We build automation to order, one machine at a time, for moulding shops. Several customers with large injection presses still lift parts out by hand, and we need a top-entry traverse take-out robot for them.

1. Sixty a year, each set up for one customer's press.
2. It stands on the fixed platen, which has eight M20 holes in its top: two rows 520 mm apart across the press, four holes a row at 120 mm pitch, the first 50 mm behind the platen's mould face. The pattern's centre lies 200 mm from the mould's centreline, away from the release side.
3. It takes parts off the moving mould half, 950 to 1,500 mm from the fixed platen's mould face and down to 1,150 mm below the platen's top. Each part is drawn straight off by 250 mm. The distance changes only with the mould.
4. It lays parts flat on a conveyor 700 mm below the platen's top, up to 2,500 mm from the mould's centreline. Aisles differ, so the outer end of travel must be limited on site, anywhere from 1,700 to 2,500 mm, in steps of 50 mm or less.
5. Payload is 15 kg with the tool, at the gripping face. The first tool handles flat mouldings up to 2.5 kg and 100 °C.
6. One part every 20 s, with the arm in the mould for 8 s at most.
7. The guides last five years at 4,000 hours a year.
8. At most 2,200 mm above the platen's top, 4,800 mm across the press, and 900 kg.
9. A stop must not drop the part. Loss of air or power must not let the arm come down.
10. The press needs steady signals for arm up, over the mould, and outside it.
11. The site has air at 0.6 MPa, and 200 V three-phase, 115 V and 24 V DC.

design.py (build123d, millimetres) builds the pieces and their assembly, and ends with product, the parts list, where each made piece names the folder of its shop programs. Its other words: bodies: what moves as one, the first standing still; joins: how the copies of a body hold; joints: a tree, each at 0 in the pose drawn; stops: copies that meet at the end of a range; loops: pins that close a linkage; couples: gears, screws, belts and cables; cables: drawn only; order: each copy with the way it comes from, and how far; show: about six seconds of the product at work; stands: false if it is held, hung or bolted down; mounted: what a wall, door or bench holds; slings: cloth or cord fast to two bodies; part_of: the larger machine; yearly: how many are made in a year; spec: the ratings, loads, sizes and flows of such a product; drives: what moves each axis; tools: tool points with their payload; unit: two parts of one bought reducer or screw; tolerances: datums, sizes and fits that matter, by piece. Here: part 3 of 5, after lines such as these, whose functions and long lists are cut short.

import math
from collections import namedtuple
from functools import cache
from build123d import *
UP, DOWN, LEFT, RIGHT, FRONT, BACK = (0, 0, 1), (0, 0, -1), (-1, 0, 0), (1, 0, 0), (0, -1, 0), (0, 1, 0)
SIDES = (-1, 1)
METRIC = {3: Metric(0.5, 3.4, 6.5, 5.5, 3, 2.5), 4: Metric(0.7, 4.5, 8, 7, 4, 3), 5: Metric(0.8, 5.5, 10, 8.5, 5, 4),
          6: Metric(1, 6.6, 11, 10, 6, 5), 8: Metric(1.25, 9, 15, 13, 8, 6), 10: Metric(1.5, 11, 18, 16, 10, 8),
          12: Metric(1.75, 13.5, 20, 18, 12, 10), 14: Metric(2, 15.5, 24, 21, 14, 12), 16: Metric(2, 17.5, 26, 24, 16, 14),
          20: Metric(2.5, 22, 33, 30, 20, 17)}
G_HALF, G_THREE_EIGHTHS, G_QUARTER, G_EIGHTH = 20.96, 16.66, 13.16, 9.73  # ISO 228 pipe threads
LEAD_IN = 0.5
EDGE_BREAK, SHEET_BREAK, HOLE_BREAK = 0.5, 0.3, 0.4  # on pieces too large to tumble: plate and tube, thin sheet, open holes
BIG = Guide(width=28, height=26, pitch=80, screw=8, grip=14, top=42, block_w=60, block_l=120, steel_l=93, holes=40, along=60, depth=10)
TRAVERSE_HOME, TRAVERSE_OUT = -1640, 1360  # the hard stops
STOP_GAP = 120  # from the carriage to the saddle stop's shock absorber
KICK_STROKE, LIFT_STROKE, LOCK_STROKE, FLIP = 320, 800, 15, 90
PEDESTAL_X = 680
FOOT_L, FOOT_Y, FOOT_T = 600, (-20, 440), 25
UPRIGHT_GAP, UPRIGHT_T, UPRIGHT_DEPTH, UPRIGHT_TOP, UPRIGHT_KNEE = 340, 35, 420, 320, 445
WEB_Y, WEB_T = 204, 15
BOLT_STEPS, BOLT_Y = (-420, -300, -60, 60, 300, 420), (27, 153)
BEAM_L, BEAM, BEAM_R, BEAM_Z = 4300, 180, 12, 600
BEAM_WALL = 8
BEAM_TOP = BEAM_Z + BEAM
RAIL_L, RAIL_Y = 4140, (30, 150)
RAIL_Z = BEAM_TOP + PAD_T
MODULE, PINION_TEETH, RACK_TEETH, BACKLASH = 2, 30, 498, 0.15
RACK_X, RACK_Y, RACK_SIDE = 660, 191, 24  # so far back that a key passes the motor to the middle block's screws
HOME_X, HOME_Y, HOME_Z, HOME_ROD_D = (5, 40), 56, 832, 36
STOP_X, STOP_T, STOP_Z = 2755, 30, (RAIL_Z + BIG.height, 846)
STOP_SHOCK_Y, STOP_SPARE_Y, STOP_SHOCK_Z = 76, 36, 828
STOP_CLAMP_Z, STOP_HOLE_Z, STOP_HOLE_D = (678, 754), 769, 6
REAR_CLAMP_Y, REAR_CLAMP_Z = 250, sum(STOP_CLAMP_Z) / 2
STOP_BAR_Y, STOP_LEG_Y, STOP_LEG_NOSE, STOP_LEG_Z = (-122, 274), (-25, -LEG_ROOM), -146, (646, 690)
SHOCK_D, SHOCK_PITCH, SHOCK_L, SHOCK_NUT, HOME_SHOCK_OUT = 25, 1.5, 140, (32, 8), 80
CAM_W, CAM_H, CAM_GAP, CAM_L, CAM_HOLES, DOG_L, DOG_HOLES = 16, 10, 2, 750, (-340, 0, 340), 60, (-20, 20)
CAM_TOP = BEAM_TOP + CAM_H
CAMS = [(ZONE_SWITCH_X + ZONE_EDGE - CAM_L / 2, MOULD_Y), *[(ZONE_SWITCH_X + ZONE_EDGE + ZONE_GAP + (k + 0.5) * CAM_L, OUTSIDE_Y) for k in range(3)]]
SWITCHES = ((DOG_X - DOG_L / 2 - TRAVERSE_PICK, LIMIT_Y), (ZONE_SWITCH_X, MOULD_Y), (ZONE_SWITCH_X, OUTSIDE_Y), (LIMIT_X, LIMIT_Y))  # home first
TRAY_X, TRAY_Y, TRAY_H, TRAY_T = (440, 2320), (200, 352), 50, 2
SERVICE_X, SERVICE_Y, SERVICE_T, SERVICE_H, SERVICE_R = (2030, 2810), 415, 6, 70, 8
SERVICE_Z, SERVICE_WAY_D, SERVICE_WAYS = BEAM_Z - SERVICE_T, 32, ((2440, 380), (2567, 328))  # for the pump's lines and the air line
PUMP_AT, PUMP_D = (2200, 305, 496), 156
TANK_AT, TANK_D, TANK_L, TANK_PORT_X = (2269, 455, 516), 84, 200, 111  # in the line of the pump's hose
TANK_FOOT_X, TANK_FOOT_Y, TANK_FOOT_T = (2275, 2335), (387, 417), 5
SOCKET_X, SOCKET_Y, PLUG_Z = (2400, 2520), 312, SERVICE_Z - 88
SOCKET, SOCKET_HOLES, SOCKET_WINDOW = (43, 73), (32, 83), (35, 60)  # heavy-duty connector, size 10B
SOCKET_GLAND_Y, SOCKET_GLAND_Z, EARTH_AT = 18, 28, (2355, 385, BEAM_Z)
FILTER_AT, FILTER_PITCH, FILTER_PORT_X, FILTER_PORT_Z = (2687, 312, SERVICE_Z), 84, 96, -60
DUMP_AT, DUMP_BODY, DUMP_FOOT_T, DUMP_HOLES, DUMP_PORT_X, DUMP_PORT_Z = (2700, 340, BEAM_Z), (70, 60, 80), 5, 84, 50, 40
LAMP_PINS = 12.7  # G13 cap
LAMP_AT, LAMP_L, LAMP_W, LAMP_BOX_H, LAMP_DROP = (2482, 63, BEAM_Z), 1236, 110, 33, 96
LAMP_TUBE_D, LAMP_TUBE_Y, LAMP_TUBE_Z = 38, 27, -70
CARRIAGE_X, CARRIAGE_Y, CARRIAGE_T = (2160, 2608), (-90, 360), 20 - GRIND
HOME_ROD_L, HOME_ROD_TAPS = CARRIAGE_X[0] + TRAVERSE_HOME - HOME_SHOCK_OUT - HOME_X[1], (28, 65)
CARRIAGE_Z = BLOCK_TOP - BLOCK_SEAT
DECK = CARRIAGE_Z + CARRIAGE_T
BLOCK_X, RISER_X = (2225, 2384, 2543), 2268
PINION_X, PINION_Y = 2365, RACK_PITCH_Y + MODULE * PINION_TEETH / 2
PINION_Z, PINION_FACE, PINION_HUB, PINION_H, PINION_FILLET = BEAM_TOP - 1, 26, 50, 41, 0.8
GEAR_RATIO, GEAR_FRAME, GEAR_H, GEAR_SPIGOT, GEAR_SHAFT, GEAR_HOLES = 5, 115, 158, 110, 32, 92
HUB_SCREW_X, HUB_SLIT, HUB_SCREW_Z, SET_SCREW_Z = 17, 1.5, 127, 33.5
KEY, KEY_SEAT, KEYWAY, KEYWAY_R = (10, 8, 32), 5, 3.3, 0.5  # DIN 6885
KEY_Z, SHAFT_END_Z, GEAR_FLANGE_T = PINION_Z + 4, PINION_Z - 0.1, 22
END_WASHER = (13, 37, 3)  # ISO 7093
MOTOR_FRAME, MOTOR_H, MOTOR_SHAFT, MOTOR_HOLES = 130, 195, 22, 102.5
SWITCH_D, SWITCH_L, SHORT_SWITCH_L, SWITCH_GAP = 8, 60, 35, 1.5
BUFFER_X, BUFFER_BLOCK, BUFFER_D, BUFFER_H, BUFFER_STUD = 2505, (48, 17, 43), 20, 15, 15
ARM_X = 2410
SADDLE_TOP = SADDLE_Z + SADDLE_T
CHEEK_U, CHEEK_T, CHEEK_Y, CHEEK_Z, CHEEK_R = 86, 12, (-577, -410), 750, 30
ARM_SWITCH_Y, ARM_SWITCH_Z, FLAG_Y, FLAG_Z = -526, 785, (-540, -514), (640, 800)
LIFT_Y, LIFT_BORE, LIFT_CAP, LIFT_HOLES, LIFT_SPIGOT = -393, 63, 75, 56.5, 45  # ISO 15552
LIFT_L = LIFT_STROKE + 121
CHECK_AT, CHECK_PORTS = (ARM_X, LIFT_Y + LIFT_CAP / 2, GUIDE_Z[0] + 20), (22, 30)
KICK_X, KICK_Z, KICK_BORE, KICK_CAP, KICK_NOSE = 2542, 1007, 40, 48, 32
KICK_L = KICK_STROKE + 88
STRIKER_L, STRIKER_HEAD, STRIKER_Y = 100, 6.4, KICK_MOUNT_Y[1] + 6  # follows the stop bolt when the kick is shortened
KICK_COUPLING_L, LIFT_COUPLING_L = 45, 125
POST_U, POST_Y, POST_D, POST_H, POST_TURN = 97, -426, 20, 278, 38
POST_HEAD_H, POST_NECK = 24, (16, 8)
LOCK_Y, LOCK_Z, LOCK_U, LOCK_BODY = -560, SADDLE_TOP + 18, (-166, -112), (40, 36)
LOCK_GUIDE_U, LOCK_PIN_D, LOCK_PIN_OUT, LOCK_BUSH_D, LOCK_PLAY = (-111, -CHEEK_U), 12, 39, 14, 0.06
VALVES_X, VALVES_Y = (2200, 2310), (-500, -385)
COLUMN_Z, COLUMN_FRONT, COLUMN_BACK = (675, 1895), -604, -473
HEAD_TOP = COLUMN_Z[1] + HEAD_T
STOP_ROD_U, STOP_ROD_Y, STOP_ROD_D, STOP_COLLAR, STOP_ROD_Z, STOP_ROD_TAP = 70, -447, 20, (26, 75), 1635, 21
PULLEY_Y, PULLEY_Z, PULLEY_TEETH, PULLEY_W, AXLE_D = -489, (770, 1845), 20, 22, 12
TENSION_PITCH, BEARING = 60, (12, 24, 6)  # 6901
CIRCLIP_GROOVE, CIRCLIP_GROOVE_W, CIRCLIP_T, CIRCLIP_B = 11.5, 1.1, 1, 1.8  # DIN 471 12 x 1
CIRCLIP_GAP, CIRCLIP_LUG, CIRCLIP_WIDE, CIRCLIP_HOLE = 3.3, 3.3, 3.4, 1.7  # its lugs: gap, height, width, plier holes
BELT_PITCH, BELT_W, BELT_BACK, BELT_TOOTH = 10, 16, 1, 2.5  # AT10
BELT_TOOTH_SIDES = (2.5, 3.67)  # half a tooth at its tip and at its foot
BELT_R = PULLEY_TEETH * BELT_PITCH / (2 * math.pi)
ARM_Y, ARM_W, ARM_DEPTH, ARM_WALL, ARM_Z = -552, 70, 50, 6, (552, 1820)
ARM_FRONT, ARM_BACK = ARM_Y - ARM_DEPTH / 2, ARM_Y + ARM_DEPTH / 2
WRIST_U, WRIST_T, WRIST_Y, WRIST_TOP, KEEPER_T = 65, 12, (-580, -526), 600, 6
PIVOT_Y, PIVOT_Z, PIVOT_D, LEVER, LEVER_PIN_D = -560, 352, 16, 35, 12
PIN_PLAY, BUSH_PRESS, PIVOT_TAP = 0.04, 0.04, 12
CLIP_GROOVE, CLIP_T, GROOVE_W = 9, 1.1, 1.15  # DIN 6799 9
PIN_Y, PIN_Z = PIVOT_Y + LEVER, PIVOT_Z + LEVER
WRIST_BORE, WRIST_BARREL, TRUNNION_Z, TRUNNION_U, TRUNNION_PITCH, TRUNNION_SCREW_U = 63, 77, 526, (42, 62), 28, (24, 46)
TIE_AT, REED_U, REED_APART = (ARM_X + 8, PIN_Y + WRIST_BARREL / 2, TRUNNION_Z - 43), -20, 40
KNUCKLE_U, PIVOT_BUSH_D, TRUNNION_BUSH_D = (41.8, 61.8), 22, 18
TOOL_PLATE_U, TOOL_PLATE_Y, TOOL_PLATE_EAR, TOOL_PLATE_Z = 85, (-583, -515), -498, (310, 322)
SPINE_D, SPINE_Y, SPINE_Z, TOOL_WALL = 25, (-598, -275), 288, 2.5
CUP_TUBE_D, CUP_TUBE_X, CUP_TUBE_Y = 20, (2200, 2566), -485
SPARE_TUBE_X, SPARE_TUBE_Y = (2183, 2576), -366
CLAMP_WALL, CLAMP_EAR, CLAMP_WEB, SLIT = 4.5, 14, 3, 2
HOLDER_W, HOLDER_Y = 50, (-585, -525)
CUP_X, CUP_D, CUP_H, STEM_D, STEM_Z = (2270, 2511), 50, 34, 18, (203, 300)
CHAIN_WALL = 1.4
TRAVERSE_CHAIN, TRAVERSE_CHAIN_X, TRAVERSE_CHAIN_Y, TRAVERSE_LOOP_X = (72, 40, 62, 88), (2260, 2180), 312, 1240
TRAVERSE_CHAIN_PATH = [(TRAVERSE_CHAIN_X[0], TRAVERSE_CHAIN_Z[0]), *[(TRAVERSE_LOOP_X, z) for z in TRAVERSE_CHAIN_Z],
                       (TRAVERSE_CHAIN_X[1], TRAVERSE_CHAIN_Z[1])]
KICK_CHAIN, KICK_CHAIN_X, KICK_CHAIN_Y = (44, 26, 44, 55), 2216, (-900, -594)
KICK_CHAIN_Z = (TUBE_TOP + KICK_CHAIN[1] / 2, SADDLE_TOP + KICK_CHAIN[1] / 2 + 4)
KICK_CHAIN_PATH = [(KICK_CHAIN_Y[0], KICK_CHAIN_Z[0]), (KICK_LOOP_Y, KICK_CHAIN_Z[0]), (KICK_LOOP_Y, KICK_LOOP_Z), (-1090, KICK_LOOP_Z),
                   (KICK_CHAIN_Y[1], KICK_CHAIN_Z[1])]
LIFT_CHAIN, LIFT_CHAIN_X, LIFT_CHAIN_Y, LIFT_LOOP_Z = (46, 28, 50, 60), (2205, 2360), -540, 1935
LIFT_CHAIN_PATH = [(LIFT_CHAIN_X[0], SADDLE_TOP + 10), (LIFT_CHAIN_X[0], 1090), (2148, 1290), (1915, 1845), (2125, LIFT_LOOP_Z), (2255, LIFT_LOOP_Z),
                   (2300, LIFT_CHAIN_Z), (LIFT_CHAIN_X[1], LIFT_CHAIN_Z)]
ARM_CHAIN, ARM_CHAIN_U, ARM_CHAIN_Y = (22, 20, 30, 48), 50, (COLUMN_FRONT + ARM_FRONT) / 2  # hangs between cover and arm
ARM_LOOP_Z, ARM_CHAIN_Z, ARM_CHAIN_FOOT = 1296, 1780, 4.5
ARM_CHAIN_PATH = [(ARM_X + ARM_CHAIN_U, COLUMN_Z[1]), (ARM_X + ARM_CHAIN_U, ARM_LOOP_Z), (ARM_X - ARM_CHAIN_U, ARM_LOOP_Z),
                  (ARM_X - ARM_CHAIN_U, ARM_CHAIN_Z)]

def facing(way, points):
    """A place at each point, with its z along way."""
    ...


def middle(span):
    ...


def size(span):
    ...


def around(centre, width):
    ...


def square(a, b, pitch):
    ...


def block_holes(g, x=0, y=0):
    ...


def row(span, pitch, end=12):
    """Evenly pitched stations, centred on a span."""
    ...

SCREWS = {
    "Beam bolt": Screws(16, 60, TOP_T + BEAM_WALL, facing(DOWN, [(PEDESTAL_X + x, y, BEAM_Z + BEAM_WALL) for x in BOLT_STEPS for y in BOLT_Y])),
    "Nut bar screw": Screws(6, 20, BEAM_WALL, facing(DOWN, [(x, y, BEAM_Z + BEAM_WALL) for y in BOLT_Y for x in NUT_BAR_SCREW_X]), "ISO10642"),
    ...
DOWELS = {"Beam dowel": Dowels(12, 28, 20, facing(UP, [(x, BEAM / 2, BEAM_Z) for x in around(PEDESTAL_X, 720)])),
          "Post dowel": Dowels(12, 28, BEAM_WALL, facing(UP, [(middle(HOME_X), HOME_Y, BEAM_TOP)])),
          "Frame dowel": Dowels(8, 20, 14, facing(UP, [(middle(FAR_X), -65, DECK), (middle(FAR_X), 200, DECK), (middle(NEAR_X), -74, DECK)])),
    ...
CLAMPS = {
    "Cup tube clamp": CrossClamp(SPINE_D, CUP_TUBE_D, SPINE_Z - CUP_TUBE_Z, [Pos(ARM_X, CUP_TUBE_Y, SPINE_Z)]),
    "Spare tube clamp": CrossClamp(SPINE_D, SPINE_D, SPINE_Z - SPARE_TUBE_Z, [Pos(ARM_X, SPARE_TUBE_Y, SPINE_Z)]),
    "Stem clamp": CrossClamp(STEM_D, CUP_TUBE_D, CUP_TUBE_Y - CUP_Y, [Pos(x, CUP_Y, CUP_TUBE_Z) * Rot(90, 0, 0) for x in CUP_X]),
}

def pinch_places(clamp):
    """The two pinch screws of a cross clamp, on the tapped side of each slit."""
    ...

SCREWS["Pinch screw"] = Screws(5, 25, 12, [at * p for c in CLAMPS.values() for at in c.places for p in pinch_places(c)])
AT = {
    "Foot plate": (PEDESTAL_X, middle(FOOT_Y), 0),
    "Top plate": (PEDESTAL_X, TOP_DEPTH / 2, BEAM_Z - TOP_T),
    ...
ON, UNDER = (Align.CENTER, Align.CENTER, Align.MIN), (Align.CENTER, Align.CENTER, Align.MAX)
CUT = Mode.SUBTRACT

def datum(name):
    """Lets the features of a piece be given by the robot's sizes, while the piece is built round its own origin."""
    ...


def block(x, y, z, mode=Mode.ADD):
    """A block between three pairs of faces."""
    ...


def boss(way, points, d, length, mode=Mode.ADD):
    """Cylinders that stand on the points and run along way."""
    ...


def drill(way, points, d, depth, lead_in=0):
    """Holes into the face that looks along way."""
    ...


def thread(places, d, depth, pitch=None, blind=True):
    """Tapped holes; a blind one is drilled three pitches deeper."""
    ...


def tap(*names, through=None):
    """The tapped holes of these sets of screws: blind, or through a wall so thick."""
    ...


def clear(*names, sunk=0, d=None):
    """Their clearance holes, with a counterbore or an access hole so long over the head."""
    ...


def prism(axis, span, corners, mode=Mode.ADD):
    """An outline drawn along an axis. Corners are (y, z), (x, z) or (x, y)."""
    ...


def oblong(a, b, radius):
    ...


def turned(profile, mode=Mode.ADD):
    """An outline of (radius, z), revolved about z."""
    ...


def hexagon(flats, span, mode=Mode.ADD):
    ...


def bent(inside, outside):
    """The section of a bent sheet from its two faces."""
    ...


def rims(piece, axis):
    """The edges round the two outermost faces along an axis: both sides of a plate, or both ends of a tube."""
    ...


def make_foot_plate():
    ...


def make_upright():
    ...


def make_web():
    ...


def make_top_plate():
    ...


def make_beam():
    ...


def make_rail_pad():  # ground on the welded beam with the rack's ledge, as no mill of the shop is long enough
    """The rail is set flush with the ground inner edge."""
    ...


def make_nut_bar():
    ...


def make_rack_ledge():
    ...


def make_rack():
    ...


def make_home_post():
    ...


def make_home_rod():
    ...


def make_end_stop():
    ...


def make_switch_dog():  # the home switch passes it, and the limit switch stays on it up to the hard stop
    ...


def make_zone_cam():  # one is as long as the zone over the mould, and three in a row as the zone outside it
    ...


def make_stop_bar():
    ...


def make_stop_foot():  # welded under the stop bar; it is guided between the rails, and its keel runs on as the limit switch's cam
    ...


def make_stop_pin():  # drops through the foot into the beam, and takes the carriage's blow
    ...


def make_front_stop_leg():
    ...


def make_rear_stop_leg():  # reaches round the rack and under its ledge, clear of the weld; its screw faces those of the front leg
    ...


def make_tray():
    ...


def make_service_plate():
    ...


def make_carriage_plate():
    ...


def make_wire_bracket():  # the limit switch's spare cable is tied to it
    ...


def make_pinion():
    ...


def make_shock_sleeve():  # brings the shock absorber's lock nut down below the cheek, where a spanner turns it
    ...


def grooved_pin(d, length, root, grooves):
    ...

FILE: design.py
def make_trunnion_bracket():
    inner, outer = (ARM_X + u for u in TRUNNION_U)
    with BuildPart() as bracket, datum("Trunnion bracket"):
        prism("z", around(TRUNNION_Z, 44),
              [(ARM_X + 14, ARM_FRONT), (outer, ARM_FRONT), (outer, PIN_Y + 16), (inner, PIN_Y + 16), (inner, ARM_FRONT + 10),
               (ARM_X + 14, ARM_FRONT + 10)])
        drill(LEFT, [(inner, PIN_Y, TRUNNION_Z)], TRUNNION_BUSH_D, size(TRUNNION_U), LEAD_IN)
        tap("Trunnion screw", through=10)
        thread(facing(FRONT, [(ARM_X + TRUNNION_SCREW_U[1], ARM_FRONT, z) for z in around(TRUNNION_Z, TRUNNION_PITCH)]), 6, 10)
    return bracket.part


def make_knuckle():
    x, base = around(AT["Knuckle"][0], size(KNUCKLE_U)), TOOL_PLATE_Z[1]
    with BuildPart() as knuckle, datum("Knuckle"):
        prism("x", x, [(PIVOT_Y - 18, base), (PIN_Y + 4, base), (PIN_Y + 13, PIN_Z - 10), (PIN_Y + 13, PIN_Z + 13, 12), (PIN_Y - 7, PIN_Z + 13, 12),
                       (PIVOT_Y - 18, PIVOT_Z + 10, 16)])
        for face, way in zip(x, (LEFT, RIGHT)):
            drill(way, [(face, PIVOT_Y, PIVOT_Z)], PIVOT_BUSH_D, size(x), LEAD_IN)
            drill(way, [(face, PIN_Y, PIN_Z)], LEVER_PIN_D, size(x), LEAD_IN)
        tap("Knuckle screw")
    return knuckle.part


def make_stop_lug():
    x, y, z = AT["Stop lug"]
    with BuildPart() as lug, datum("Stop lug"):
        prism("x", around(x, 14), [(y, z), (TOOL_PLATE_EAR, z), (TOOL_PLATE_EAR, z + 18), (y + 6, z + 56), (y, z + 56)])
        tap("Lug screw")
    return lug.part


def make_tool_plate():
    half = [(TOOL_PLATE_U, TOOL_PLATE_Y[0]), (TOOL_PLATE_U, TOOL_PLATE_EAR), (TOOL_PLATE_U - 16, TOOL_PLATE_EAR),
            (TOOL_PLATE_U - 16, TOOL_PLATE_Y[1], 6)]
    with BuildPart() as plate, datum("Tool plate"):
        prism("z", TOOL_PLATE_Z, [(ARM_X + u, *rest) for u, *rest in half] + [(ARM_X - u, *rest) for u, *rest in reversed(half)])
        clear("Knuckle screw", "Lug screw", "Holder screw", sunk=7)
    return plate.part


def make_pivot_shaft():
    half = WRIST_U + WRIST_T
    with BuildPart() as shaft:
        Cylinder((PIVOT_D - PIN_PLAY) / 2, 2 * half)
        chamfer(shaft.edges().filter_by(GeomType.CIRCLE), LEAD_IN)
        thread(facing(UP, [(0, 0, half)]) + facing(DOWN, [(0, 0, -half)]), 6, PIVOT_TAP)
    return shaft.part


def make_lever_pin():
    return grooved_pin(LEVER_PIN_D - PIN_PLAY, 2 * KNUCKLE_U[1], CLIP_GROOVE, [(s * KNUCKLE_U[0], s * (KNUCKLE_U[0] - GROOVE_W)) for s in SIDES])


def make_tube_holder():
    low = math.floor(SPINE_Z - SPINE_D / 2 - CLAMP_EAR)
    with BuildPart() as holder, datum("Tube holder"):
        block(around(ARM_X, HOLDER_W), HOLDER_Y, (low, TOOL_PLATE_Z[0]))
        drill(FRONT, [(ARM_X, HOLDER_Y[0], SPINE_Z)], SPINE_D, size(HOLDER_Y), LEAD_IN)
        block(around(ARM_X, SLIT), HOLDER_Y, (low, SPINE_Z), CUT)
        tap("Holder screw")
        tap("Holder pinch screw", through=HOLDER_W / 2)
        clear("Holder pinch screw", sunk=HOLDER_W)
    return holder.part


def cross_clamp(c):
    top, bottom = c.first / 2 + CLAMP_EAR, -c.apart - c.second / 2 - CLAMP_EAR
    across, along = around(0, c.first + 2 * CLAMP_WALL), around(0, c.second + 2 * CLAMP_WALL)
    pinch = SCREWS["Pinch screw"]
    with BuildPart() as clamp:
        block(across, along, (bottom, top))
        drill(FRONT, [(0, along[0], 0)], c.first, size(along), LEAD_IN)
        drill(RIGHT, [(across[1], 0, -c.apart)], c.second, size(across), LEAD_IN)
        block(around(0, SLIT), along, (0, top), CUT)
        block(across, around(0, SLIT), (bottom, -c.apart), CUT)
        thread(pinch_places(c), pinch.d, pinch.length, blind=False)
        with Locations(*[p * Pos(0, 0, pinch.grip) for p in pinch_places(c)]):
            Cylinder(METRIC[pinch.d].hole / 2, pinch.grip, align=UNDER, mode=CUT)
            Cylinder(METRIC[pinch.d].counterbore / 2, pinch.length, align=ON, mode=CUT)
    return clamp.part

def make_cup_tube_clamp():
    return cross_clamp(CLAMPS["Cup tube clamp"])


def make_spare_tube_clamp():
    return cross_clamp(CLAMPS["Spare tube clamp"])


def make_stem_clamp():
    return cross_clamp(CLAMPS["Stem clamp"])


def round_tube(d, length):
    with BuildPart() as tube:
        Cylinder(d / 2, length, align=ON)
        Hole(d / 2 - TOOL_WALL)
        chamfer(rims(tube, Axis.Z), EDGE_BREAK)
    return tube.part


def make_spine_tube():
    return round_tube(SPINE_D, size(SPINE_Y))


def make_cup_tube():
    return round_tube(CUP_TUBE_D, size(CUP_TUBE_X))


def make_spare_tube():
    return round_tube(SPINE_D, size(SPARE_TUBE_X))


# ---------------------------------------------------------------- bought parts

@cache
def make_screw(standard, d, length):
    m = METRIC[d]
    with BuildPart() as screw:
        tip = min(0.12 * d, 0.6)
        if standard == "ISO4762":
            head = [(m.head / 2, 0), (m.head / 2, 0.9 * m.height), (0.45 * m.head, m.height), (0, m.height)]
        elif standard == "ISO7380":
            r, h = {4: (3.8, 2.2), 5: (4.75, 2.75), 6: (5.25, 3.3)}[d]
            head = [(r, 0), (r, 0.15 * h), (0.9 * r, 0.4 * h), (0.42 * r, h), (0, h)]
        elif standard == "ISO10642":
            head = [(1.12 * d, 0), (0, 0)]
        else:
            head = [(0, 0)]
        turned([(0, -length), (d / 2 - tip, -length), (d / 2, tip - length), (d / 2, -0.62 * d * (standard == "ISO10642")), *head])
        top = head[-1][1]
        if standard != "ROD":
            hexagon(m.key if standard == "ISO4762" else d / 2, (top - (0.55 * top or 0.6 * d), top), CUT)
    return screw.part


def make_striker():
    with BuildPart() as bolt:
        hexagon(16, (0, STRIKER_HEAD))
        turned([(0, 0), (5, 0), (5, 0.6 - STRIKER_L), (4.4, -STRIKER_L), (0, -STRIKER_L)])
    return bolt.part


@cache
def make_nut(d, flats, height):
    with BuildPart() as nut:
        hexagon(flats, (0, height))
        Hole(d / 2)
    return nut.part


@cache
def make_e_clip():
    with BuildPart() as clip:
        Cylinder(18.5 / 2, CLIP_T, align=ON)
        Hole(CLIP_GROOVE / 2)
        block((0, 10), around(0, 7.6), (0, CLIP_T), CUT)
    return clip.part


@cache
def make_circlip_ring():
    inner = CIRCLIP_GROOVE / 2  # it sits on the groove's floor
    across = CIRCLIP_GAP / 2 + CIRCLIP_WIDE / 2  # from the middle to a plier hole
    with BuildPart() as ring:
        with BuildSketch() as flat:
            with Locations((0, 0.2 * CIRCLIP_B)):
                Circle(inner + 0.8 * CIRCLIP_B)  # off centre: the ring thins towards its lugs
            with Locations((-across, -0.6 * inner), (across, -0.6 * inner)):
                Rectangle(CIRCLIP_WIDE, inner + CIRCLIP_LUG, align=(Align.CENTER, Align.MAX))
            Circle(inner + CIRCLIP_LUG, mode=Mode.INTERSECT)
            Circle(inner, mode=Mode.SUBTRACT)
            Rectangle(CIRCLIP_GAP, inner + 2 * CIRCLIP_LUG, align=(Align.CENTER, Align.MAX), mode=Mode.SUBTRACT)
            fillet(flat.vertices(), 0.15 * CIRCLIP_B)
            down = math.sqrt((inner + CIRCLIP_LUG - CIRCLIP_HOLE) ** 2 - across**2)
            with Locations((-across, -down), (across, -down)):
                Circle(CIRCLIP_HOLE / 2, mode=Mode.SUBTRACT)  # for the pliers
        extrude(amount=CIRCLIP_T)
    return ring.part


@cache
def make_ring(bore, outside, width):
    with BuildPart() as ring:
        Cylinder(outside / 2, width, align=ON)
        Hole(bore / 2)
    return ring.part


@cache
def make_flanged_bush(bore, length):
    r, seat = bore / 2, bore / 2 + 3 + BUSH_PRESS / 2
    with BuildPart() as bush:
        turned([(r, 3), (r, 3 - length), (r + 2.6, 3 - length), (seat, 3.4 - length), (seat, 0), (r + 6, 0), (r + 6, 3)])
    return bush.part


@cache
def make_standoff(d, flats, height):
    with BuildPart() as standoff:
        hexagon(flats, (0, height))
        Cylinder(d / 2, 6, align=UNDER)
        drill(UP, [(0, 0, height)], d, 2 * d + 1)
    return standoff.part


@cache
def make_gland():
    with BuildPart() as gland:
        turned([(0, -8), (8, -8), (8, 0), (7.6, 0), (7.6, 5.5), (10.6, 5.5), (10.6, 19), (7.6, 25), (0, 25)])
        hexagon(19, (0, 3.5))
        Hole(5)
    return gland.part


@cache
def make_snap_bushing(hole, t):
    r = hole / 2
    with BuildPart() as bushing:
        turned([(r - 1.4, 2), (r + 2.5, 2), (r + 2.5, 0), (r, 0), (r, -t), (r + 0.5, -t), (r - 0.4, -t - 3), (r - 1.4, -t - 3)])
        with PolarLocations(r, 12):  # slits between the fingers
            block((-3, 3), around(0, 2), (-t - 3, 0), CUT)
    return bushing.part


def rail_section(g, play=0):
    w, waist, h = g.width / 2 + play, 0.365 * g.width + play, g.height
    half = [(w, -play), (w, 0.45 * h), (waist, 0.58 * h), (waist, 0.68 * h), (w, 0.8 * h), (w, 0.95 * h + play), (w - 0.05 * h, h + play)]
    return half + [(-y, z) for y, z in reversed(half)]


@cache
def make_rail(g, length):
    with BuildPart() as rail:
        prism("x", around(0, length), rail_section(g))
        with Locations(*[(x, 0, g.height) for x in row(around(0, length), g.pitch)]):
            CounterBoreHole((g.screw + 1) / 2, (METRIC[g.screw].head + 1) / 2, g.height - g.grip)
    return rail.part


@cache
def make_guide_block(g):
    with BuildPart() as carriage:
        block(around(0, g.steel_l), around(0, g.block_w), (g.top / 6, g.top))
        block(around(0, g.block_l), around(0, g.block_w - 2), (g.top / 6, g.top - 1.5))  # end caps with wipers
        prism("x", around(0, g.block_l), rail_section(g, 0.1), CUT)
        drill(UP, [(x, y, g.top) for x, y in block_holes(g)], g.screw, g.depth)
    return carriage.part


@cache
def make_shock_absorber(d, length):  # one piece, with its cap pushed in flush with the rim on z = 0, which is the hard stop
    cap, rim = 0.32 * d, 0.44 * d
    with BuildPart() as shock:
        turned([(0, 0), (cap, 0), (cap, -6), (cap + 0.4, -6), (cap + 0.4, 0), (rim, 0), (rim, -9), (d / 2, -10), (d / 2, 1 - length),
                (d / 2 - 1, -length), (0, -length)])
    return shock.part


@cache
def make_proximity_switch(length):
    with BuildPart() as switch:
        Cylinder(SWITCH_D / 2, length, align=ON)
        Cylinder(2.5, length + 6, align=ON)
    return switch.part


def make_buffer():
    with BuildPart() as buffer:
        Cylinder(BUFFER_D / 2, BUFFER_H, align=ON)
        Cylinder(3, BUFFER_STUD, align=UNDER)
    return buffer.part


def make_gearbox_case():
    with BuildPart() as case:
        prism("z", (0, GEAR_FLANGE_T), oblong(around(0, GEAR_FRAME), around(0, GEAR_FRAME), 10))
        prism("z", (GEAR_H - GEAR_FLANGE_T, GEAR_H), oblong(around(0, MOTOR_FRAME), around(0, MOTOR_FRAME), 12))
        Cylinder(56, GEAR_H, align=ON)
        Cylinder(GEAR_SPIGOT / 2 - 0.02, 8, align=UNDER)
        turned([(0, -8), (22.55, -8), (22.55, 40), (45, 40), (45, GEAR_H - 6), (GEAR_SPIGOT / 2, GEAR_H - 6), (GEAR_SPIGOT / 2, GEAR_H), (0, GEAR_H)],
               CUT)
        drill(FRONT, [(HUB_SCREW_X, -56, HUB_SCREW_Z)], 12, 20)  # reaches the hub's screw
        with datum("Gearbox case"):
            tap("Gearbox screw", "Motor screw", through=18)
    return case.part


def make_gearbox_output():
    end, shoulder, r = SHAFT_END_Z - DECK, PINION_Z + PINION_H - DECK, GEAR_SHAFT / 2
    with BuildPart() as shaft:
        turned([(0, end), (r - 1, end), (r, end + 1), (r, shoulder), (22.5, shoulder), (22.5, 40.1), (44, 40.1), (44, 85), (0, 85)])
        block((r - KEY_SEAT, GEAR_SHAFT), around(0, KEY[0]), (KEY_Z - DECK, KEY_Z + KEY[2] - DECK), CUT)
        drill(DOWN, [(0, 0, end)], 12, 28)  # DIN 332 DS M12
    return shaft.part


def make_gearbox_input():
    with BuildPart() as sun:
        turned([(0, 85.1), (10, 85.1), (10, 100), (24, 100), (24, GEAR_H - 10), (MOTOR_SHAFT / 2, GEAR_H - 10), (MOTOR_SHAFT / 2, GEAR_H - 50),
                (0, GEAR_H - 50)])
        block((0, 24), around(0, HUB_SLIT), (GEAR_H - 48, GEAR_H), CUT)  # the hub is slit, and clamps the motor's shaft
        with datum("Gearbox case"):
            tap("Hub screw", through=24)
            clear("Hub screw", sunk=24)
    return sun.part


@cache
def make_dowel(d, length):
    with BuildPart() as dowel:
        Cylinder(d / 2, length, align=ON)
        chamfer(dowel.edges().filter_by(GeomType.CIRCLE), LEAD_IN)
    return dowel.part


def make_key():
    with BuildPart() as key:
        Box(KEY[1], KEY[0], KEY[2], align=(Align.MIN, Align.CENTER, Align.MIN))
        chamfer(key.edges().filter_by(Axis.Z), KEYWAY_R)
    return key.part


def make_servo_stator():
    half, corner = MOTOR_FRAME / 2, 40
    outline = [(half, corner - half), (half, half - corner), (half - corner, half), (corner - half, half), (-half, half - corner),
               (-half, corner - half), (corner - half, -half), (half - corner, -half)]
    with BuildPart() as stator:
        prism("z", (0, 12), oblong(around(0, MOTOR_FRAME), around(0, MOTOR_FRAME), 12))
        prism("z", (12, MOTOR_H), [(x, y, 25) for x, y in outline])
        Cylinder(GEAR_SPIGOT / 2 - 0.02, 5, align=UNDER)
        block(around(0, 44), (half, half + 20), (90, 170))  # power and encoder sockets
        turned([(0, -5), (MOTOR_SHAFT / 2 + 0.05, -5), (MOTOR_SHAFT / 2 + 0.05, 25), (35.5, 25), (35.5, 125), (MOTOR_SHAFT / 2 + 0.05, 125),
                (MOTOR_SHAFT / 2 + 0.05, 170), (0, 170)], CUT)
        with datum("Servo stator"):
            clear("Motor screw")
    return stator.part


def make_servo_rotor():
    with BuildPart() as rotor:
        boss(UP, [(0, 0, -48)], MOTOR_SHAFT, 217)
        boss(UP, [(0, 0, 25.1)], 70, 99.8)
    return rotor.part


def cylinder_bore(bore, rod, span, mouth):
    """The room of a piston and its rod, which leaves toward -z."""
    boss(UP, [(0, 0, span[0])], bore, size(span), CUT)
    boss(UP, [(0, 0, mouth)], rod + 0.1, span[0] - mouth, CUT)


def make_lift_cylinder():
    with BuildPart() as barrel:
        for z in ((0, 40), (LIFT_L - 40, LIFT_L)):
            prism("z", z, oblong(around(0, LIFT_CAP), around(0, LIFT_CAP), 6))
        boss(BACK, [(0, LIFT_CAP / 2, LIFT_L - 20)], 18, 22)  # flow control
        Cylinder(LIFT_BORE / 2 + 3, LIFT_L, align=ON)
        boss(UP, [(x, y, 40) for x, y in square(0, 0, LIFT_HOLES)], 8, LIFT_L - 80)  # tie rods
        Cylinder(LIFT_SPIGOT / 2 - 0.05, 20, align=UNDER)
        for z in (70, LIFT_L - 90):  # reed switches
            block((-26, -12), (22, 40), (z, z + 26))
        cylinder_bore(LIFT_BORE, 20, (40, LIFT_L - 40), -20)
        with datum("Lift cylinder"):
            tap("Lift cylinder screw", through=18)
            drill(BACK, [CHECK_AT], G_THREE_EIGHTHS, 11)
    return barrel.part


def make_check_valve():  # in the lift cylinder's lower port
    with BuildPart() as check:
        Cylinder(G_THREE_EIGHTHS / 2, 9, align=UNDER)
        hexagon(22, (0, 6))
        boss(UP, [(0, 0, 6)], 26, 34)
        boss(RIGHT, [(0, 0, CHECK_PORTS[0])], 18, 26)
        boss(FRONT, [(0, 0, CHECK_PORTS[1])], 9, 22)  # pilot
    return check.part


def make_lift_piston():
    with BuildPart() as rod:
        boss(UP, [(0, 0, 40 + LIFT_STROKE)], LIFT_BORE - 0.1, LIFT_L - 80 - LIFT_STROKE)
        boss(UP, [(0, 0, -37)], 20, LIFT_STROKE + 80)
        boss(DOWN, [(0, 0, -37)], 16, 32)
    return rod.part


def make_kick_cylinder():
    with BuildPart() as barrel:
        for z in ((0, 30), (KICK_L - 30, KICK_L)):
            prism("z", z, oblong(around(0, KICK_CAP), around(0, KICK_CAP), 4))
            boss(BACK, [(0, KICK_CAP / 2, middle(z))], 14, 20)  # flow control
        Cylinder(KICK_BORE / 2 + 1.5, KICK_L, align=ON)
        Cylinder(KICK_NOSE / 2, 28, align=UNDER)
        boss(UP, [(x, y, 30) for x, y in square(0, 0, 36)], 6, KICK_L - 30)  # tie rods
        boss(UP, [(x, y, KICK_L) for x, y in square(0, 0, 36)], 10, 6)
        for z in (45, KICK_L - 70):  # reed switches
            block((-6, 6), (20, 30), (z, z + 26))
        cylinder_bore(KICK_BORE, 16, (30, KICK_L - 30), -28)
    return barrel.part


def make_kick_piston():
    with BuildPart() as rod:
        boss(UP, [(0, 0, 30 + KICK_STROKE)], KICK_BORE - 0.1, KICK_L - 60 - KICK_STROKE)
        boss(UP, [(0, 0, -30)], 16, KICK_STROKE + 65)
        boss(DOWN, [(0, 0, -30)], 14, 28)
    return rod.part


def floating_joint(d, body, body_l, length, socket):
    with BuildPart() as joint:
        Cylinder(body / 2, body_l, align=ON)
        hexagon(1.6 * d, (body_l, length))
        Cylinder(d / 2, 1.5 * d, align=UNDER)
        drill(UP, [(0, 0, length)], d, socket)
    return joint.part


def make_lift_coupling():
    return floating_joint(16, 45, 75, LIFT_COUPLING_L, 24)


def make_kick_coupling():
    return floating_joint(14, 30, 25, KICK_COUPLING_L, 20)


def make_lock_cylinder():
    length = size(LOCK_U)
    with BuildPart() as barrel:
        block((-length, 0), *[around(0, side) for side in LOCK_BODY])
        for x, z in ((-16, 8), (-31, -8)):  # reed switches
            block(around(x, 22), (LOCK_BODY[0] / 2, LOCK_BODY[0] / 2 + 4), around(z, 6))
        boss(LEFT, [(-8, 0, 0)], 20, LOCK_STROKE + 8, CUT)
        drill(RIGHT, [(0, 0, 0)], LOCK_PIN_D + 0.1, 8)
        with datum("Lock cylinder"):
            clear("Lock screw")
    return barrel.part


def make_lock_pin():
    with BuildPart() as pin:
        boss(LEFT, [(-8, 0, 0)], 19.9, 8)
        boss(RIGHT, [(-8, 0, 0)], LOCK_PIN_D, 8 + LOCK_PIN_OUT)
        chamfer(pin.edges().filter_by(GeomType.CIRCLE).sort_by(Axis.X)[-1], 1)
    return pin.part


def make_wrist_cylinder():
    with BuildPart() as barrel:
        prism("z", (-99, 12), oblong(around(0, WRIST_BARREL), around(0, WRIST_BARREL), 8))
        for way in (LEFT, RIGHT):  # trunnions
            boss(way, [(0, 0, 0)], 22, TRUNNION_U[0] - 3.1)
            boss(way, [(0, 0, 0)], 11.96, TRUNNION_U[0] + 10)
        boss(BACK, [(0, WRIST_BARREL / 2, z) for z in (-88, 2)], 12, 20)  # flow controls
        for z in around(TIE_AT[2] - TRUNNION_Z, REED_APART):  # reed switches
            block(around(REED_U, 6), (WRIST_BARREL / 2, WRIST_BARREL / 2 + 5), around(z, 26))
        cylinder_bore(WRIST_BORE, 20, (-86, 2 * LEVER - 68), -99)
    return barrel.part


def make_tie_mount():
    with BuildPart() as mount:
        block(around(0, 19), (0, 4), around(0, 19))
        boss(RIGHT, [(-2, 8, 0)], 9.6, 4)
        drill(RIGHT, [(2, 8, 0)], 7, 4)
    return mount.part


@cache
def make_line_tie():
    with BuildPart() as tie:
        block(around(0, 28), around(0, 28), (0, 5))
        prism("y", around(0, 4.8), oblong(around(0, 41), (4, 24), 9))
        prism("y", around(0, 4.8), oblong(around(0, 38), (5.5, 22.5), 7.5), CUT)
    return tie.part


def make_edge_guard():  # on the arm's open top
    sides = lambda more: (around(0, ARM_W + 2 * more), around(0, ARM_DEPTH + 2 * more))
    with BuildPart() as guard:
        prism("z", (-10, 2), oblong(*sides(1.5), 1.5))
        block(*sides(0), (-10, 0), CUT)
        block(*sides(-ARM_WALL), (-10, 0))
        prism("z", (-10, 2), oblong(*sides(-ARM_WALL - 1.5), 3), CUT)
    return guard.part


def make_earth_lug():
    with BuildPart() as lug:
        Cylinder(6, 1, align=ON)
        block((0, 18), around(0, 5), (0, 1))
        boss(RIGHT, [(9, 0, 3)], 5.5, 9)
        Hole(3.2)
    return lug.part


def make_wrist_piston():
    eye = PIN_Z - TRUNNION_Z
    with BuildPart() as rod:
        boss(UP, [(0, 0, 2 * LEVER - 86)], WRIST_BORE - 0.1, 18)
        boss(UP, [(0, 0, eye + 8)], 20, 2 * LEVER - 90 - eye)
        boss(RIGHT, [(-11, 0, eye)], 28, 22)
        drill(RIGHT, [(11, 0, eye)], LEVER_PIN_D, 22)
    return rod.part


@cache
def make_pulley():
    r, half = BELT_R - BELT_BACK - 0.15, BELT_W / 2 + 1
    with BuildPart() as pulley:
        Cylinder(r, 2 * half)
        with PolarLocations(r, PULLEY_TEETH):
            prism("z", (-half, half), [(1, -4.6), (1, 4.6), (-2.7, 2.8), (-2.7, -2.8)], CUT)
        for way in (UP, DOWN):
            boss(way, [(0, 0, way[2] * half)], 68, PULLEY_W / 2 - half)
            drill(way, [(0, 0, way[2] * PULLEY_W / 2)], BEARING[1] - 0.01, BEARING[2])  # bearing seat, M7
        Hole(10.5)
    return pulley.part


def make_lift_belt():
    """Round pulleys at x = 0 and x = apart, with its width along z"""
    apart, turn = size(PULLEY_Z), math.pi * BELT_R

    def on_belt(s, depth):
        lap, s = divmod(s, apart + turn)
        angle = max(s - apart, 0) / BELT_R
        x, y = min(s, apart) + (BELT_R - depth) * math.sin(angle), -(BELT_R - depth) * math.cos(angle)
        return (apart - x, -y) if lap % 2 else (x, y)

    tip, foot = BELT_TOOTH_SIDES
    tooth = ((-foot, BELT_BACK), (-tip, BELT_BACK + BELT_TOOTH), (tip, BELT_BACK + BELT_TOOTH), (foot, BELT_BACK))
    with BuildSketch() as back, Locations((apart / 2, 0)):
        SlotCenterToCenter(apart, 2 * (BELT_R + BELT_BACK))
    teeth = Wire.make_polygon([on_belt(k * BELT_PITCH + s, depth) for k in range(round(2 * (apart + turn) / BELT_PITCH)) for s, depth in tooth])
    with BuildPart() as belt:
        extrude(Pos(0, 0, -BELT_W / 2) * Face(back.wire(), [teeth]), BELT_W, dir=UP, clean=False)
    return belt.part


@cache
def chain_link(chain, reach, inset):
    """One link of an open cable chain: two side plates, which lap those of the next link, and two cross bars."""
    width, height, pitch, _ = chain
    top, nose = height / 2, reach - height / 3.5
    plate = [(reach, -top / 3), (reach, top / 3), (nose, top), (-nose, top), (-reach, top / 3), (-reach, -top / 3), (-nose, -top), (nose, -top)]
    with BuildPart() as link:
        for s in SIDES:
            prism("z", sorted((s * (width / 2 - inset), s * (width / 2 - inset - CHAIN_WALL))), plate)
            block(around(0, 0.6 * pitch), (s * top, s * (top - CHAIN_WALL)), around(0, width - 2 * inset - CHAIN_WALL))
    return link.part


def chain_line(chain, path):
    with BuildLine() as line:
        FilletPolyline(*path, radius=chain[3])
    return line.wire()


def cable_chain(name, chain, plane, path, brackets, *screw_sets):
    """Links along a path in a plane, between two end brackets."""
    wire = chain_line(chain, path)
    count = round(wire.length / chain[2])
    pins = [wire @ (k / count) for k in range(count + 1)]
    reach = wire.length / count / 2 + chain[1] / 5
    places = [Pos((a + b) / 2) * Rot(0, 0, math.degrees(math.atan2((b - a).Y, (b - a).X))) for a, b in zip(pins, pins[1:])]
    links = [Pos(-Vector(AT[name])) * plane.location * place * chain_link(chain, reach, 1.2 * (k % 2)) for k, place in enumerate(places)]
    with BuildPart() as ends, datum(name):
        for bracket in brackets:
            block(*bracket)
        clear(*screw_sets)
    return ends.part.fuse(*links)


def make_traverse_chain():
    across = around(TRAVERSE_CHAIN_Y, TRAVERSE_CHAIN[0] - 2)
    brackets = [((x - 20, x + 42), across, z) for x, z in zip(TRAVERSE_CHAIN_X, (around(BEAM_Z + TRAY_T + 2, 4), around(CARRIAGE_Z - 2, 4)))]
    return cable_chain("Traverse chain", TRAVERSE_CHAIN, Plane.XZ.offset(-TRAVERSE_CHAIN_Y), TRAVERSE_CHAIN_PATH, brackets, "Tray chain screw",
                       "Carriage chain screw")


def make_kick_chain():
    x, y, z = AT["Kick chain"]
    across = around(x, KICK_CHAIN[0] - 2)
    brackets = [(across, (y - 30, y + 30), (z, z + 3)), (across, (KICK_CHAIN_Y[1] - 10, KICK_CHAIN_Y[1] + 26), (SADDLE_TOP, SADDLE_TOP + 3)),
                *[(around(side, 2), around(KICK_CHAIN_Y[1], 20), (SADDLE_TOP, KICK_CHAIN_Z[1] + 8)) for side in across]]  # lugs of the pivot
    return cable_chain("Kick chain", KICK_CHAIN, Plane.YZ.offset(x), KICK_CHAIN_PATH, brackets, "Frame chain screw", "Slide chain screw")


def make_lift_chain():
    (width, height, *_), (x, y, z) = LIFT_CHAIN, AT["Lift chain"]
    brackets = [((x - height / 2, x + 38), around(y, width - 2), (z, z + 8)),
                ((LIFT_CHAIN_X[1] - 18, LIFT_CHAIN_X[1] + 27), around(y, width - 2), (HEAD_TOP, HEAD_TOP + 3))]
    return cable_chain("Lift chain", LIFT_CHAIN, Plane.XZ.offset(-y), LIFT_CHAIN_PATH, brackets, "Chain foot screw", "Chain head screw")


def make_arm_chain():
    foot, reach = (ARM_FRONT - ARM_CHAIN_FOOT, ARM_FRONT), ARM_CHAIN_U + ARM_CHAIN[1] / 2
    brackets = [((ARM_X + 12, ARM_X + reach), foot, (COLUMN_Z[1] - 8, HEAD_TOP)), ((ARM_X - reach, ARM_X - 20), foot, around(ARM_CHAIN_Z - 5, 30))]
    return cable_chain("Arm chain", ARM_CHAIN, Plane.XZ.offset(-ARM_CHAIN_Y), ARM_CHAIN_PATH, brackets, "Head chain screw", "Arm chain screw")


def make_lamp_housing():
    span, wing = around(0, LAMP_L), [(LAMP_W / 2, 1 - LAMP_BOX_H), (LAMP_W / 2, -LAMP_BOX_H), (72, -47), (91, -LAMP_DROP)]
    with BuildPart() as lamp:
        block(span, around(0, LAMP_W), (-LAMP_BOX_H, 0))
        block(around(0, LAMP_L - 3), around(0, LAMP_W - 3), (1.5 - LAMP_BOX_H, -1.5), CUT)
        for s in SIDES:
            prism("x", span, bent([(s * (y - 2), z) for y, z in wing], [(s * y, z) for y, z in wing]))
            for y in around(0, 2 * LAMP_TUBE_Y):  # tube holders
                block((s * (LAMP_L / 2 - 8), s * (LAMP_L / 2 - 20)), around(y, 30), (LAMP_TUBE_Z - 10, -LAMP_BOX_H))
                drill((-s, 0, 0), [(s * (LAMP_L / 2 - 20), y + v, LAMP_TUBE_Z) for v in around(0, LAMP_PINS)], 2.4, 8)
            block((s * (LAMP_L / 2 - 4), s * (LAMP_L / 2 - 16)), around(0, 10), (-LAMP_DROP, -LAMP_BOX_H))  # post for the guard
        drill(LEFT, [(-LAMP_L / 2, 30, -16)], 12, 1.5)
        with datum("Lamp housing"):
            tap("Guard screw", through=10)
            clear("Lamp screw", sunk=LAMP_BOX_H, d=14)
    return lamp.part


@cache
def make_lamp_tube():
    with BuildPart() as tube:
        Cylinder(LAMP_TUBE_D / 2, LAMP_L - 40, rotation=(0, 90, 0))
        boss(RIGHT, [(13 - LAMP_L / 2, y, 0) for y in around(0, LAMP_PINS)], 2.4, LAMP_L - 26)
    return tube.part


def make_lamp_guard():  # a flat grid of straight wires, with a hoop at each end
    end, low = LAMP_L / 2 + 8, -LAMP_DROP - 1.5
    corners = [(-100, low), (100, low), (LAMP_W / 2, -LAMP_BOX_H - 2), (-LAMP_W / 2, -LAMP_BOX_H - 2)]
    with BuildPart() as guard:
        boss(RIGHT, [(-end, y, low) for y in (-89, 0, 89)], 3, 2 * end)
        for s in SIDES:
            with BuildLine(Plane.YZ.offset(s * end)) as hoop:
                FilletPolyline(*corners, radius=4, close=True)
            with BuildSketch(Plane(hoop.wire() @ 0, z_dir=hoop.wire() % 0)):
                Circle(1.75)
            sweep(path=hoop.wire())
        boss(BACK, [(x, -92, -LAMP_DROP - 3) for x in row(around(0, LAMP_L), 101.6, 5)[1:-1]], 2, 184)
        for x in around(0, LAMP_L - 20):
            block(around(x, 10), around(0, 184), (-LAMP_DROP - 3, -LAMP_DROP))
        with datum("Lamp housing"):
            clear("Guard screw", sunk=3)
    return guard.part


def make_vacuum_pump():
    r, foot = PUMP_D / 2, SERVICE_Z - PUMP_AT[2]
    with BuildPart() as pump:
        with Locations(Rot(0, 90, 0)):
            turned([(0, -135), (r - 8, -135, 14), (r - 8, -95), (r, -95), (r, 75), (r - 3, 75), (r - 3, 122, 40), (25, 122), (25, 128, 4), (0, 128)])
        block((-80, 60), around(0, 90), (55, foot))
        block((-80, 60), around(0, 204), (foot - 6, foot))
        boss(DOWN, [(-112, -20, -55)], 30, 30)  # silencer
        block((-50, 30), (60, 100), around(20, 60))  # terminal box
        boss(BACK, [(-112, 50, 20)], 18, 40)  # suction port
        with datum("Vacuum pump"):
            clear("Pump screw")
    return pump.part


def make_vacuum_tank():  # holds the vacuum on the cups when the pump stops
    with BuildPart() as tank:
        boss(RIGHT, [(-TANK_L / 2, 0, 0)], TANK_D, TANK_L)
        boss(RIGHT, [(-TANK_PORT_X, 0, 0)], 18, 2 * TANK_PORT_X)
        with datum("Vacuum tank"):
            block(TANK_FOOT_X, TANK_FOOT_Y, (SERVICE_Z - TANK_FOOT_T, SERVICE_Z))
            block(TANK_FOOT_X, (TANK_FOOT_Y[1] - TANK_FOOT_T, TANK_FOOT_Y[1]), (TANK_AT[2], SERVICE_Z))
            clear("Tank screw")
    return tank.part


def make_dump_valve():
    with BuildPart() as dump:
        block(around(0, 40), around(0, DUMP_HOLES + 16), (0, DUMP_FOOT_T))
        Box(*DUMP_BODY[:2], DUMP_BODY[2] - 20, align=ON)
        boss(RIGHT, [(-DUMP_PORT_X, 0, DUMP_PORT_Z)], 24, 2 * DUMP_PORT_X)
        boss(FRONT, [(20, 0, 25)], 20, 55)  # silencer
        for x in around(0, 36):  # solenoid and pressure switch
            block(around(x, 28), around(0, 30), (DUMP_BODY[2] - 20, DUMP_BODY[2]))
        with datum("Dump valve"):
            clear("Dump valve screw")
    return dump.part


def make_inlet_elbow():
    with BuildPart() as elbow:
        boss(RIGHT, [(-12, 0, 0)], G_HALF, 92)
        boss(RIGHT, [(44, 0, 0)], 28, 36)
        with Locations((80, 0, 0)):
            Sphere(15)
        boss(BACK, [(80, 0, 0)], 28, 36)
        boss(BACK, [(80, 36, 0)], 20, 16)
    return elbow.part


def make_air_filter_unit():
    with BuildPart() as unit:
        block(around(0, 2 * FILTER_PITCH - 14), around(0, 110), (-4, 0))
        for x, drop in zip(around(0, FILTER_PITCH), (104, 88)):
            prism("z", (-drop, -4), oblong(around(x, 72), around(0, 72), 14))
            with Locations((x, 0, -drop)):
                turned([(0, 0), (35, 0), (35, -14), (32, -14), (32, drop - 217, 16), (8, drop - 217), (8, drop - 228), (0, drop - 228)])
                with PolarLocations(32, 4, start_angle=-35):  # sight windows of the bowl guard
                    block((-2, 2), around(0, 10), (drop - 182, -24), CUT)
        boss(RIGHT, [(-FILTER_PORT_X, 0, FILTER_PORT_Z)], 28, 2 * FILTER_PORT_X)  # ports and joiner
        drill(RIGHT, [(FILTER_PORT_X, 0, FILTER_PORT_Z)], G_HALF, 14)
        boss(BACK, [(FILTER_PITCH / 2, 30, -50)], 42, 30)  # gauge
        with datum("Air filter unit"):
            clear("Filter screw")
    return unit.part


@cache
def make_socket():
    with BuildPart() as socket:
        Box(SOCKET[0], SOCKET_HOLES[1] + 10, 4, align=UNDER)
        prism("z", (-28, -4), oblong(*[around(0, s) for s in SOCKET], 5))
        prism("z", (-38, 20), oblong(*[around(0, s - 2) for s in SOCKET_WINDOW], 3))  # insert; its terminals lie in a closed back shell
        for y, d in ((-SOCKET_GLAND_Y, 20), (0, 12), (SOCKET_GLAND_Y, 20)):  # glands
            boss(UP, [(0, y, 20)], d, SOCKET_GLAND_Z - 20)
        with GridLocations(*SOCKET_HOLES, 2, 2):
            Hole(METRIC[4].hole / 2)
    return socket.part


@cache
def make_plug():
    end = PLUG_Z - SERVICE_Z
    with BuildPart() as plug:
        prism("z", (end + 22, -28), oblong(*[around(0, s) for s in SOCKET], 5))
        fillet(plug.edges().group_by(Axis.Z)[0], 3)
        prism("z", (-38, -28), oblong(*[around(0, s - 1.8) for s in SOCKET_WINDOW], 3), CUT)
        for s in SIDES:  # locking levers
            block((s * SOCKET[0] / 2, s * (SOCKET[0] / 2 + 3)), around(0, 56), (-46, -30))
        hexagon(36, (end + 16, end + 22))  # conduit fitting
        turned([(0, end), (17, end, 4), (17, end + 16), (0, end + 16)])
    return plug.part


def make_valve_manifold():
    with BuildPart() as manifold:
        Box(size(VALVES_X), size(VALVES_Y), 20, align=ON)
        with Locations((0, 0, 20)), GridLocations(1, 17, 1, 5):
            Box(100, 16, 34, align=ON)
        with datum("Valve manifold"):
            clear("Valve screw")
    return manifold.part


def make_vacuum_switch():
    with BuildPart() as switch:
        block((-4, 0), around(0, 50), around(0, 80))
        block((-88, -4), around(0, 46), around(0, 40))
        for z in (-8, 8):
            block((-88, -20), (-23, -20), around(z, 5), CUT)
        boss(UP, [(-55, 0, 20)], 22, 52)  # filter
        boss(DOWN, [(-45, 0, -20)], 14, 34)  # outlet
        with datum("Vacuum switch"):
            clear("Vacuum switch screw")
    return switch.part


@cache
def make_cup_stem():
    length = size(STEM_Z)
    with BuildPart() as stem:
        hexagon(19, (0, 14))
        boss(UP, [(0, 0, 14)], 12, 22)
        boss(UP, [(0, 0, 32)], STEM_D, length - 32)
        Hole(2.5)
        drill(DOWN, [(0, 0, 0)], G_QUARTER, 10)
        drill(UP, [(0, 0, length)], G_EIGHTH, 8)
    return stem.part


@cache
def make_tee():
    with BuildPart() as tee:
        Cylinder(G_EIGHTH / 2, 6, align=UNDER)
        hexagon(13, (0, 5))
        Cylinder(5.5, 14, align=ON)
        boss(BACK, [(0, -21, 14)], 12, 42)
        drill(BACK, [(0, 21, 14)], 6, 42)
        drill(DOWN, [(0, 0, -6)], 4.2, 20)
    return tee.part


def make_cup_elbow():  # the vacuum line ends here
    with BuildPart() as elbow:
        Cylinder(G_EIGHTH / 2, 6, align=UNDER)
        hexagon(13, (0, 5))
        Cylinder(5.5, 14, align=ON)
        boss(BACK, [(0, -6, 14)], 12, 27)
        drill(BACK, [(0, 21, 14)], 6, 21)
        drill(DOWN, [(0, 0, -6)], 4.2, 20)
    return elbow.part


@cache
def make_cup_fitting():
    with BuildPart() as fitting:
        hexagon(17, (-6, 0))
        Cylinder(G_QUARTER / 2, 9, align=ON)
        Cylinder(6, 14, align=UNDER)
        Hole(2.5)
    return fitting.part


@cache
def make_cup():
    outside = [(11, -6), (11, -11, 3), (CUP_D / 2, -15.5, 3), (CUP_D / 2, -20.5, 3), (14, -25, 2), (CUP_D / 2 - 2, -CUP_H)]
    inside = [(6, -6), (6, -13), (CUP_D / 2 - 3.5, -17, 1), (CUP_D / 2 - 3.5, -19.5, 1), (11, -25, 3), (CUP_D / 2 - 4, -CUP_H)]
    with BuildPart() as cup:
        turned(outside + inside[::-1])
    return cup.part


# ---------------------------------------------------------------- the robot

def placed(name):
    return Pos(AT[name])


def pair(name, shift):
    """A right-hand piece at its datum, and the same piece so far to the left."""
    return [Pos(-shift, 0, 0) * placed(name), placed(name)]


def screws(name):
    s = SCREWS[name]
    return [p * Pos(0, 0, s.grip) * make_screw(s.standard, s.d, s.length) for p in s.places]


def dowels(name):
    d = DOWELS[name]
    return [p * Pos(0, 0, -d.under) * make_dowel(d.d, d.length) for p in d.places]


def at(point, z, x=None):
    return Plane(origin=point, z_dir=z, x_dir=x).location


STOP_SHOCK_X = CARRIAGE_X[1] + STOP_GAP

SHOCKS = [at((CARRIAGE_X[0] + TRAVERSE_HOME, HOME_Y, HOME_Z), RIGHT), at((STOP_SHOCK_X, STOP_SHOCK_Y, STOP_SHOCK_Z), LEFT),
          at((ARM_X + STOP_ROD_U, STOP_ROD_Y, STOP_ROD_Z - LIFT_STROKE), UP), at((ARM_X - STOP_ROD_U, STOP_ROD_Y, COLUMN_Z[0]), DOWN)]
SHOCK_NUTS = [at((HOME_X[1] + HOME_ROD_L, HOME_Y, HOME_Z), RIGHT), at((STOP_X + 2 * STOP_T, STOP_SHOCK_Y, STOP_SHOCK_Z), RIGHT, BACK),
              *[at((ARM_X + s * STOP_ROD_U, STOP_ROD_Y, CHEEK_Z), DOWN, BACK) for s in (1, -1)]]
PULLEYS = [at((ARM_X, PULLEY_Y, z), RIGHT, UP) for z in PULLEY_Z]
BEARING_Z = (-PULLEY_W / 2, PULLEY_W / 2 - BEARING[2])
FIRST_GAP = (RACK_X + math.pi * MODULE / 2 - PINION_X) % (math.pi * MODULE)  # of the rack, to the right of the pinion
PINION = Pos(PINION_X, PINION_Y, 0) * Rot(0, 0, 180 / PINION_TEETH + math.degrees(FIRST_GAP / (MODULE * PINION_TEETH / 2)))
KICK = at(AT["Kick mount"], FRONT, RIGHT)
POST = Pos(ARM_X + POST_U, POST_Y, SADDLE_TOP) * Rot(0, 0, POST_TURN)
POST_HEAD = POST * at((0, 0, POST_H - POST_HEAD_H / 2), RIGHT)
# the post's switch looks at the stop rod's collar
POST_SWITCH = POST_HEAD * Pos(0, 0, STOP_COLLAR[0] / 2 + SWITCH_GAP - math.hypot(POST_U - STOP_ROD_U, POST_Y - STOP_ROD_Y))
ARM_SWITCH = at((AT["Switch bracket"][0] - KEEPER_T - SWITCH_GAP, ARM_SWITCH_Y, ARM_SWITCH_Z), LEFT)
INLET = Vector(FILTER_AT) + (FILTER_PORT_X, 0, FILTER_PORT_Z)

if __name__ == "__main__":
    assembly = Compound(children=[
        placed("Foot plate") * make_foot_plate(),  # Foot plate-1
        *[Pos(PEDESTAL_X + x, 0, FOOT_T) * make_upright() for x in (-UPRIGHT_GAP / 2 - UPRIGHT_T, UPRIGHT_GAP / 2)],  # Upright
        Pos(PEDESTAL_X, WEB_Y, FOOT_T) * make_web(),  # Web-1
        placed("Top plate") * make_top_plate(),  # Top plate-1
        placed("Beam") * make_beam(),  # Beam-1
        *dowels("Beam dowel"),  # Beam dowel
        *[Pos(0, y, BEAM_Z + BEAM_WALL) * make_nut_bar() for y in BOLT_Y],  # Nut bar
        *[Pos(BEAM_L / 2, y, BEAM_TOP) * Rot(0, 0, turn) * make_rail_pad() for y, turn in zip(RAIL_Y, (0, 180))],  # Rail pad
        placed("Rack ledge") * make_rack_ledge(),  # Rack ledge-1
        placed("Rack") * make_rack(),  # Rack-1
        *[Pos(BEAM_L / 2, y, RAIL_Z) * make_rail(BIG, RAIL_L) for y in RAIL_Y],  # Traverse rail
        placed("Home post") * make_home_post(),  # Home post-1
        *dowels("Post dowel"),  # Post dowel
        at((HOME_X[1], HOME_Y, HOME_Z), RIGHT) * make_home_rod(),  # Home rod-1
        placed("End stop") * make_end_stop(),  # End stop-1
        placed("Switch dog") * make_switch_dog(),  # Switch dog-1
        *[Pos(x, y, BEAM_TOP) * make_zone_cam() for x, y in CAMS],  # Zone cam
        *[p * make_shock_absorber(SHOCK_D, SHOCK_L) for p in SHOCKS],  # Shock absorber
        *[p * make_nut(SHOCK_D, *SHOCK_NUT) for p in SHOCK_NUTS],  # Shock nut
        *[Pos(p.position) * make_shock_sleeve() for p in SHOCK_NUTS[2:]],  # Shock sleeve
        placed("Stop bar") * make_stop_bar(),  # Stop bar-1
        placed("Stop foot") * make_stop_foot(),  # Stop foot-1
        placed("Stop pin") * make_stop_pin(),  # Stop pin-1
        placed("Front stop leg") * make_front_stop_leg(),  # Front stop leg-1
        placed("Rear stop leg") * make_rear_stop_leg(),  # Rear stop leg-1
        *[at((STOP_X + STOP_T / 2, STOP_LEG_Y[0], z), FRONT) * make_screw("ISO4026", 16, 25) for z in STOP_CLAMP_Z],  # Stop clamp screw
        at((STOP_X + STOP_T / 2, REAR_CLAMP_Y, REAR_CLAMP_Z), BACK) * make_screw("ISO4026", 16, REAR_CLAMP_Y - BEAM),  # Rear clamp screw-1
        placed("Tray") * make_tray(),  # Tray-1
        placed("Service plate") * make_service_plate(),  # Service plate-1
        *[Pos(x, y, BEAM_Z) * make_snap_bushing(SERVICE_WAY_D, SERVICE_T) for x, y in SERVICE_WAYS],  # Snap bushing
        Pos(EARTH_AT) * make_earth_lug(),  # Earth lug-1
        placed("Vacuum pump") * make_vacuum_pump(),  # Vacuum pump-1
        placed("Vacuum tank") * make_vacuum_tank(),  # Vacuum tank-1
        placed("Air filter unit") * make_air_filter_unit(),  # Air filter unit-1
        Pos(INLET) * make_inlet_elbow(),  # Inlet elbow-1
        placed("Dump valve") * make_dump_valve(),  # Dump valve-1
        Pos(SOCKET_X[0], SOCKET_Y, SERVICE_Z) * make_socket(),  # Socket-1
        Pos(SOCKET_X[0], SOCKET_Y, SERVICE_Z) * make_plug(),  # Plug-1
        Pos(SOCKET_X[1], SOCKET_Y, SERVICE_Z) * make_socket(),  # Signal socket-1
        Pos(SOCKET_X[1], SOCKET_Y, SERVICE_Z) * make_plug(),  # Signal plug-1
        placed("Lamp housing") * make_lamp_housing(),  # Lamp housing-1
        *[placed("Lamp housing") * Pos(0, y, LAMP_TUBE_Z) * make_lamp_tube() for y in around(0, 2 * LAMP_TUBE_Y)],  # Lamp tube
        placed("Lamp housing") * make_lamp_guard(),  # Lamp guard-1
        placed("Traverse chain") * make_traverse_chain(),  # Traverse chain-1

        *[Pos(x, y, RAIL_Z) * make_guide_block(BIG) for x in BLOCK_X for y in RAIL_Y],  # Traverse block
        placed("Carriage plate") * make_carriage_plate(),  # Carriage plate-1
        placed("Wire bracket") * make_wire_bracket(),  # Wire bracket-1
        placed("Gearbox case") * make_gearbox_case(),  # Gearbox case-1
        PINION * Pos(0, 0, DECK) * make_gearbox_output(),  # Gearbox output-1
        placed("Gearbox case") * make_gearbox_input(),  # Gearbox input-1
        PINION * Pos(GEAR_SHAFT / 2 - KEY_SEAT, 0, KEY_Z) * make_key(),  # Key-1
        PINION * Pos(0, 0, PINION_Z) * make_pinion(),  # Pinion-1
        PINION * at((GEAR_SHAFT / 2 + KEY[1] - KEY_SEAT + 6, 0, PINION_Z + SET_SCREW_Z), RIGHT) * make_screw("ISO4026", 6, 6),  # Pinion set screw-1
        Pos(PINION_X, PINION_Y, SHAFT_END_Z - END_WASHER[2]) * make_ring(*END_WASHER),  # End washer-1
        placed("Servo stator") * make_servo_stator(),  # Servo stator-1
        placed("Servo stator") * make_servo_rotor(),  # Servo rotor-1
        *[Pos(x, y, CAM_TOP + CAM_GAP) * make_proximity_switch(SWITCH_L) for x, y in SWITCHES],  # Proximity switch
        *[p * make_proximity_switch(SHORT_SWITCH_L) for p in (POST_SWITCH, ARM_SWITCH)],  # Short switch
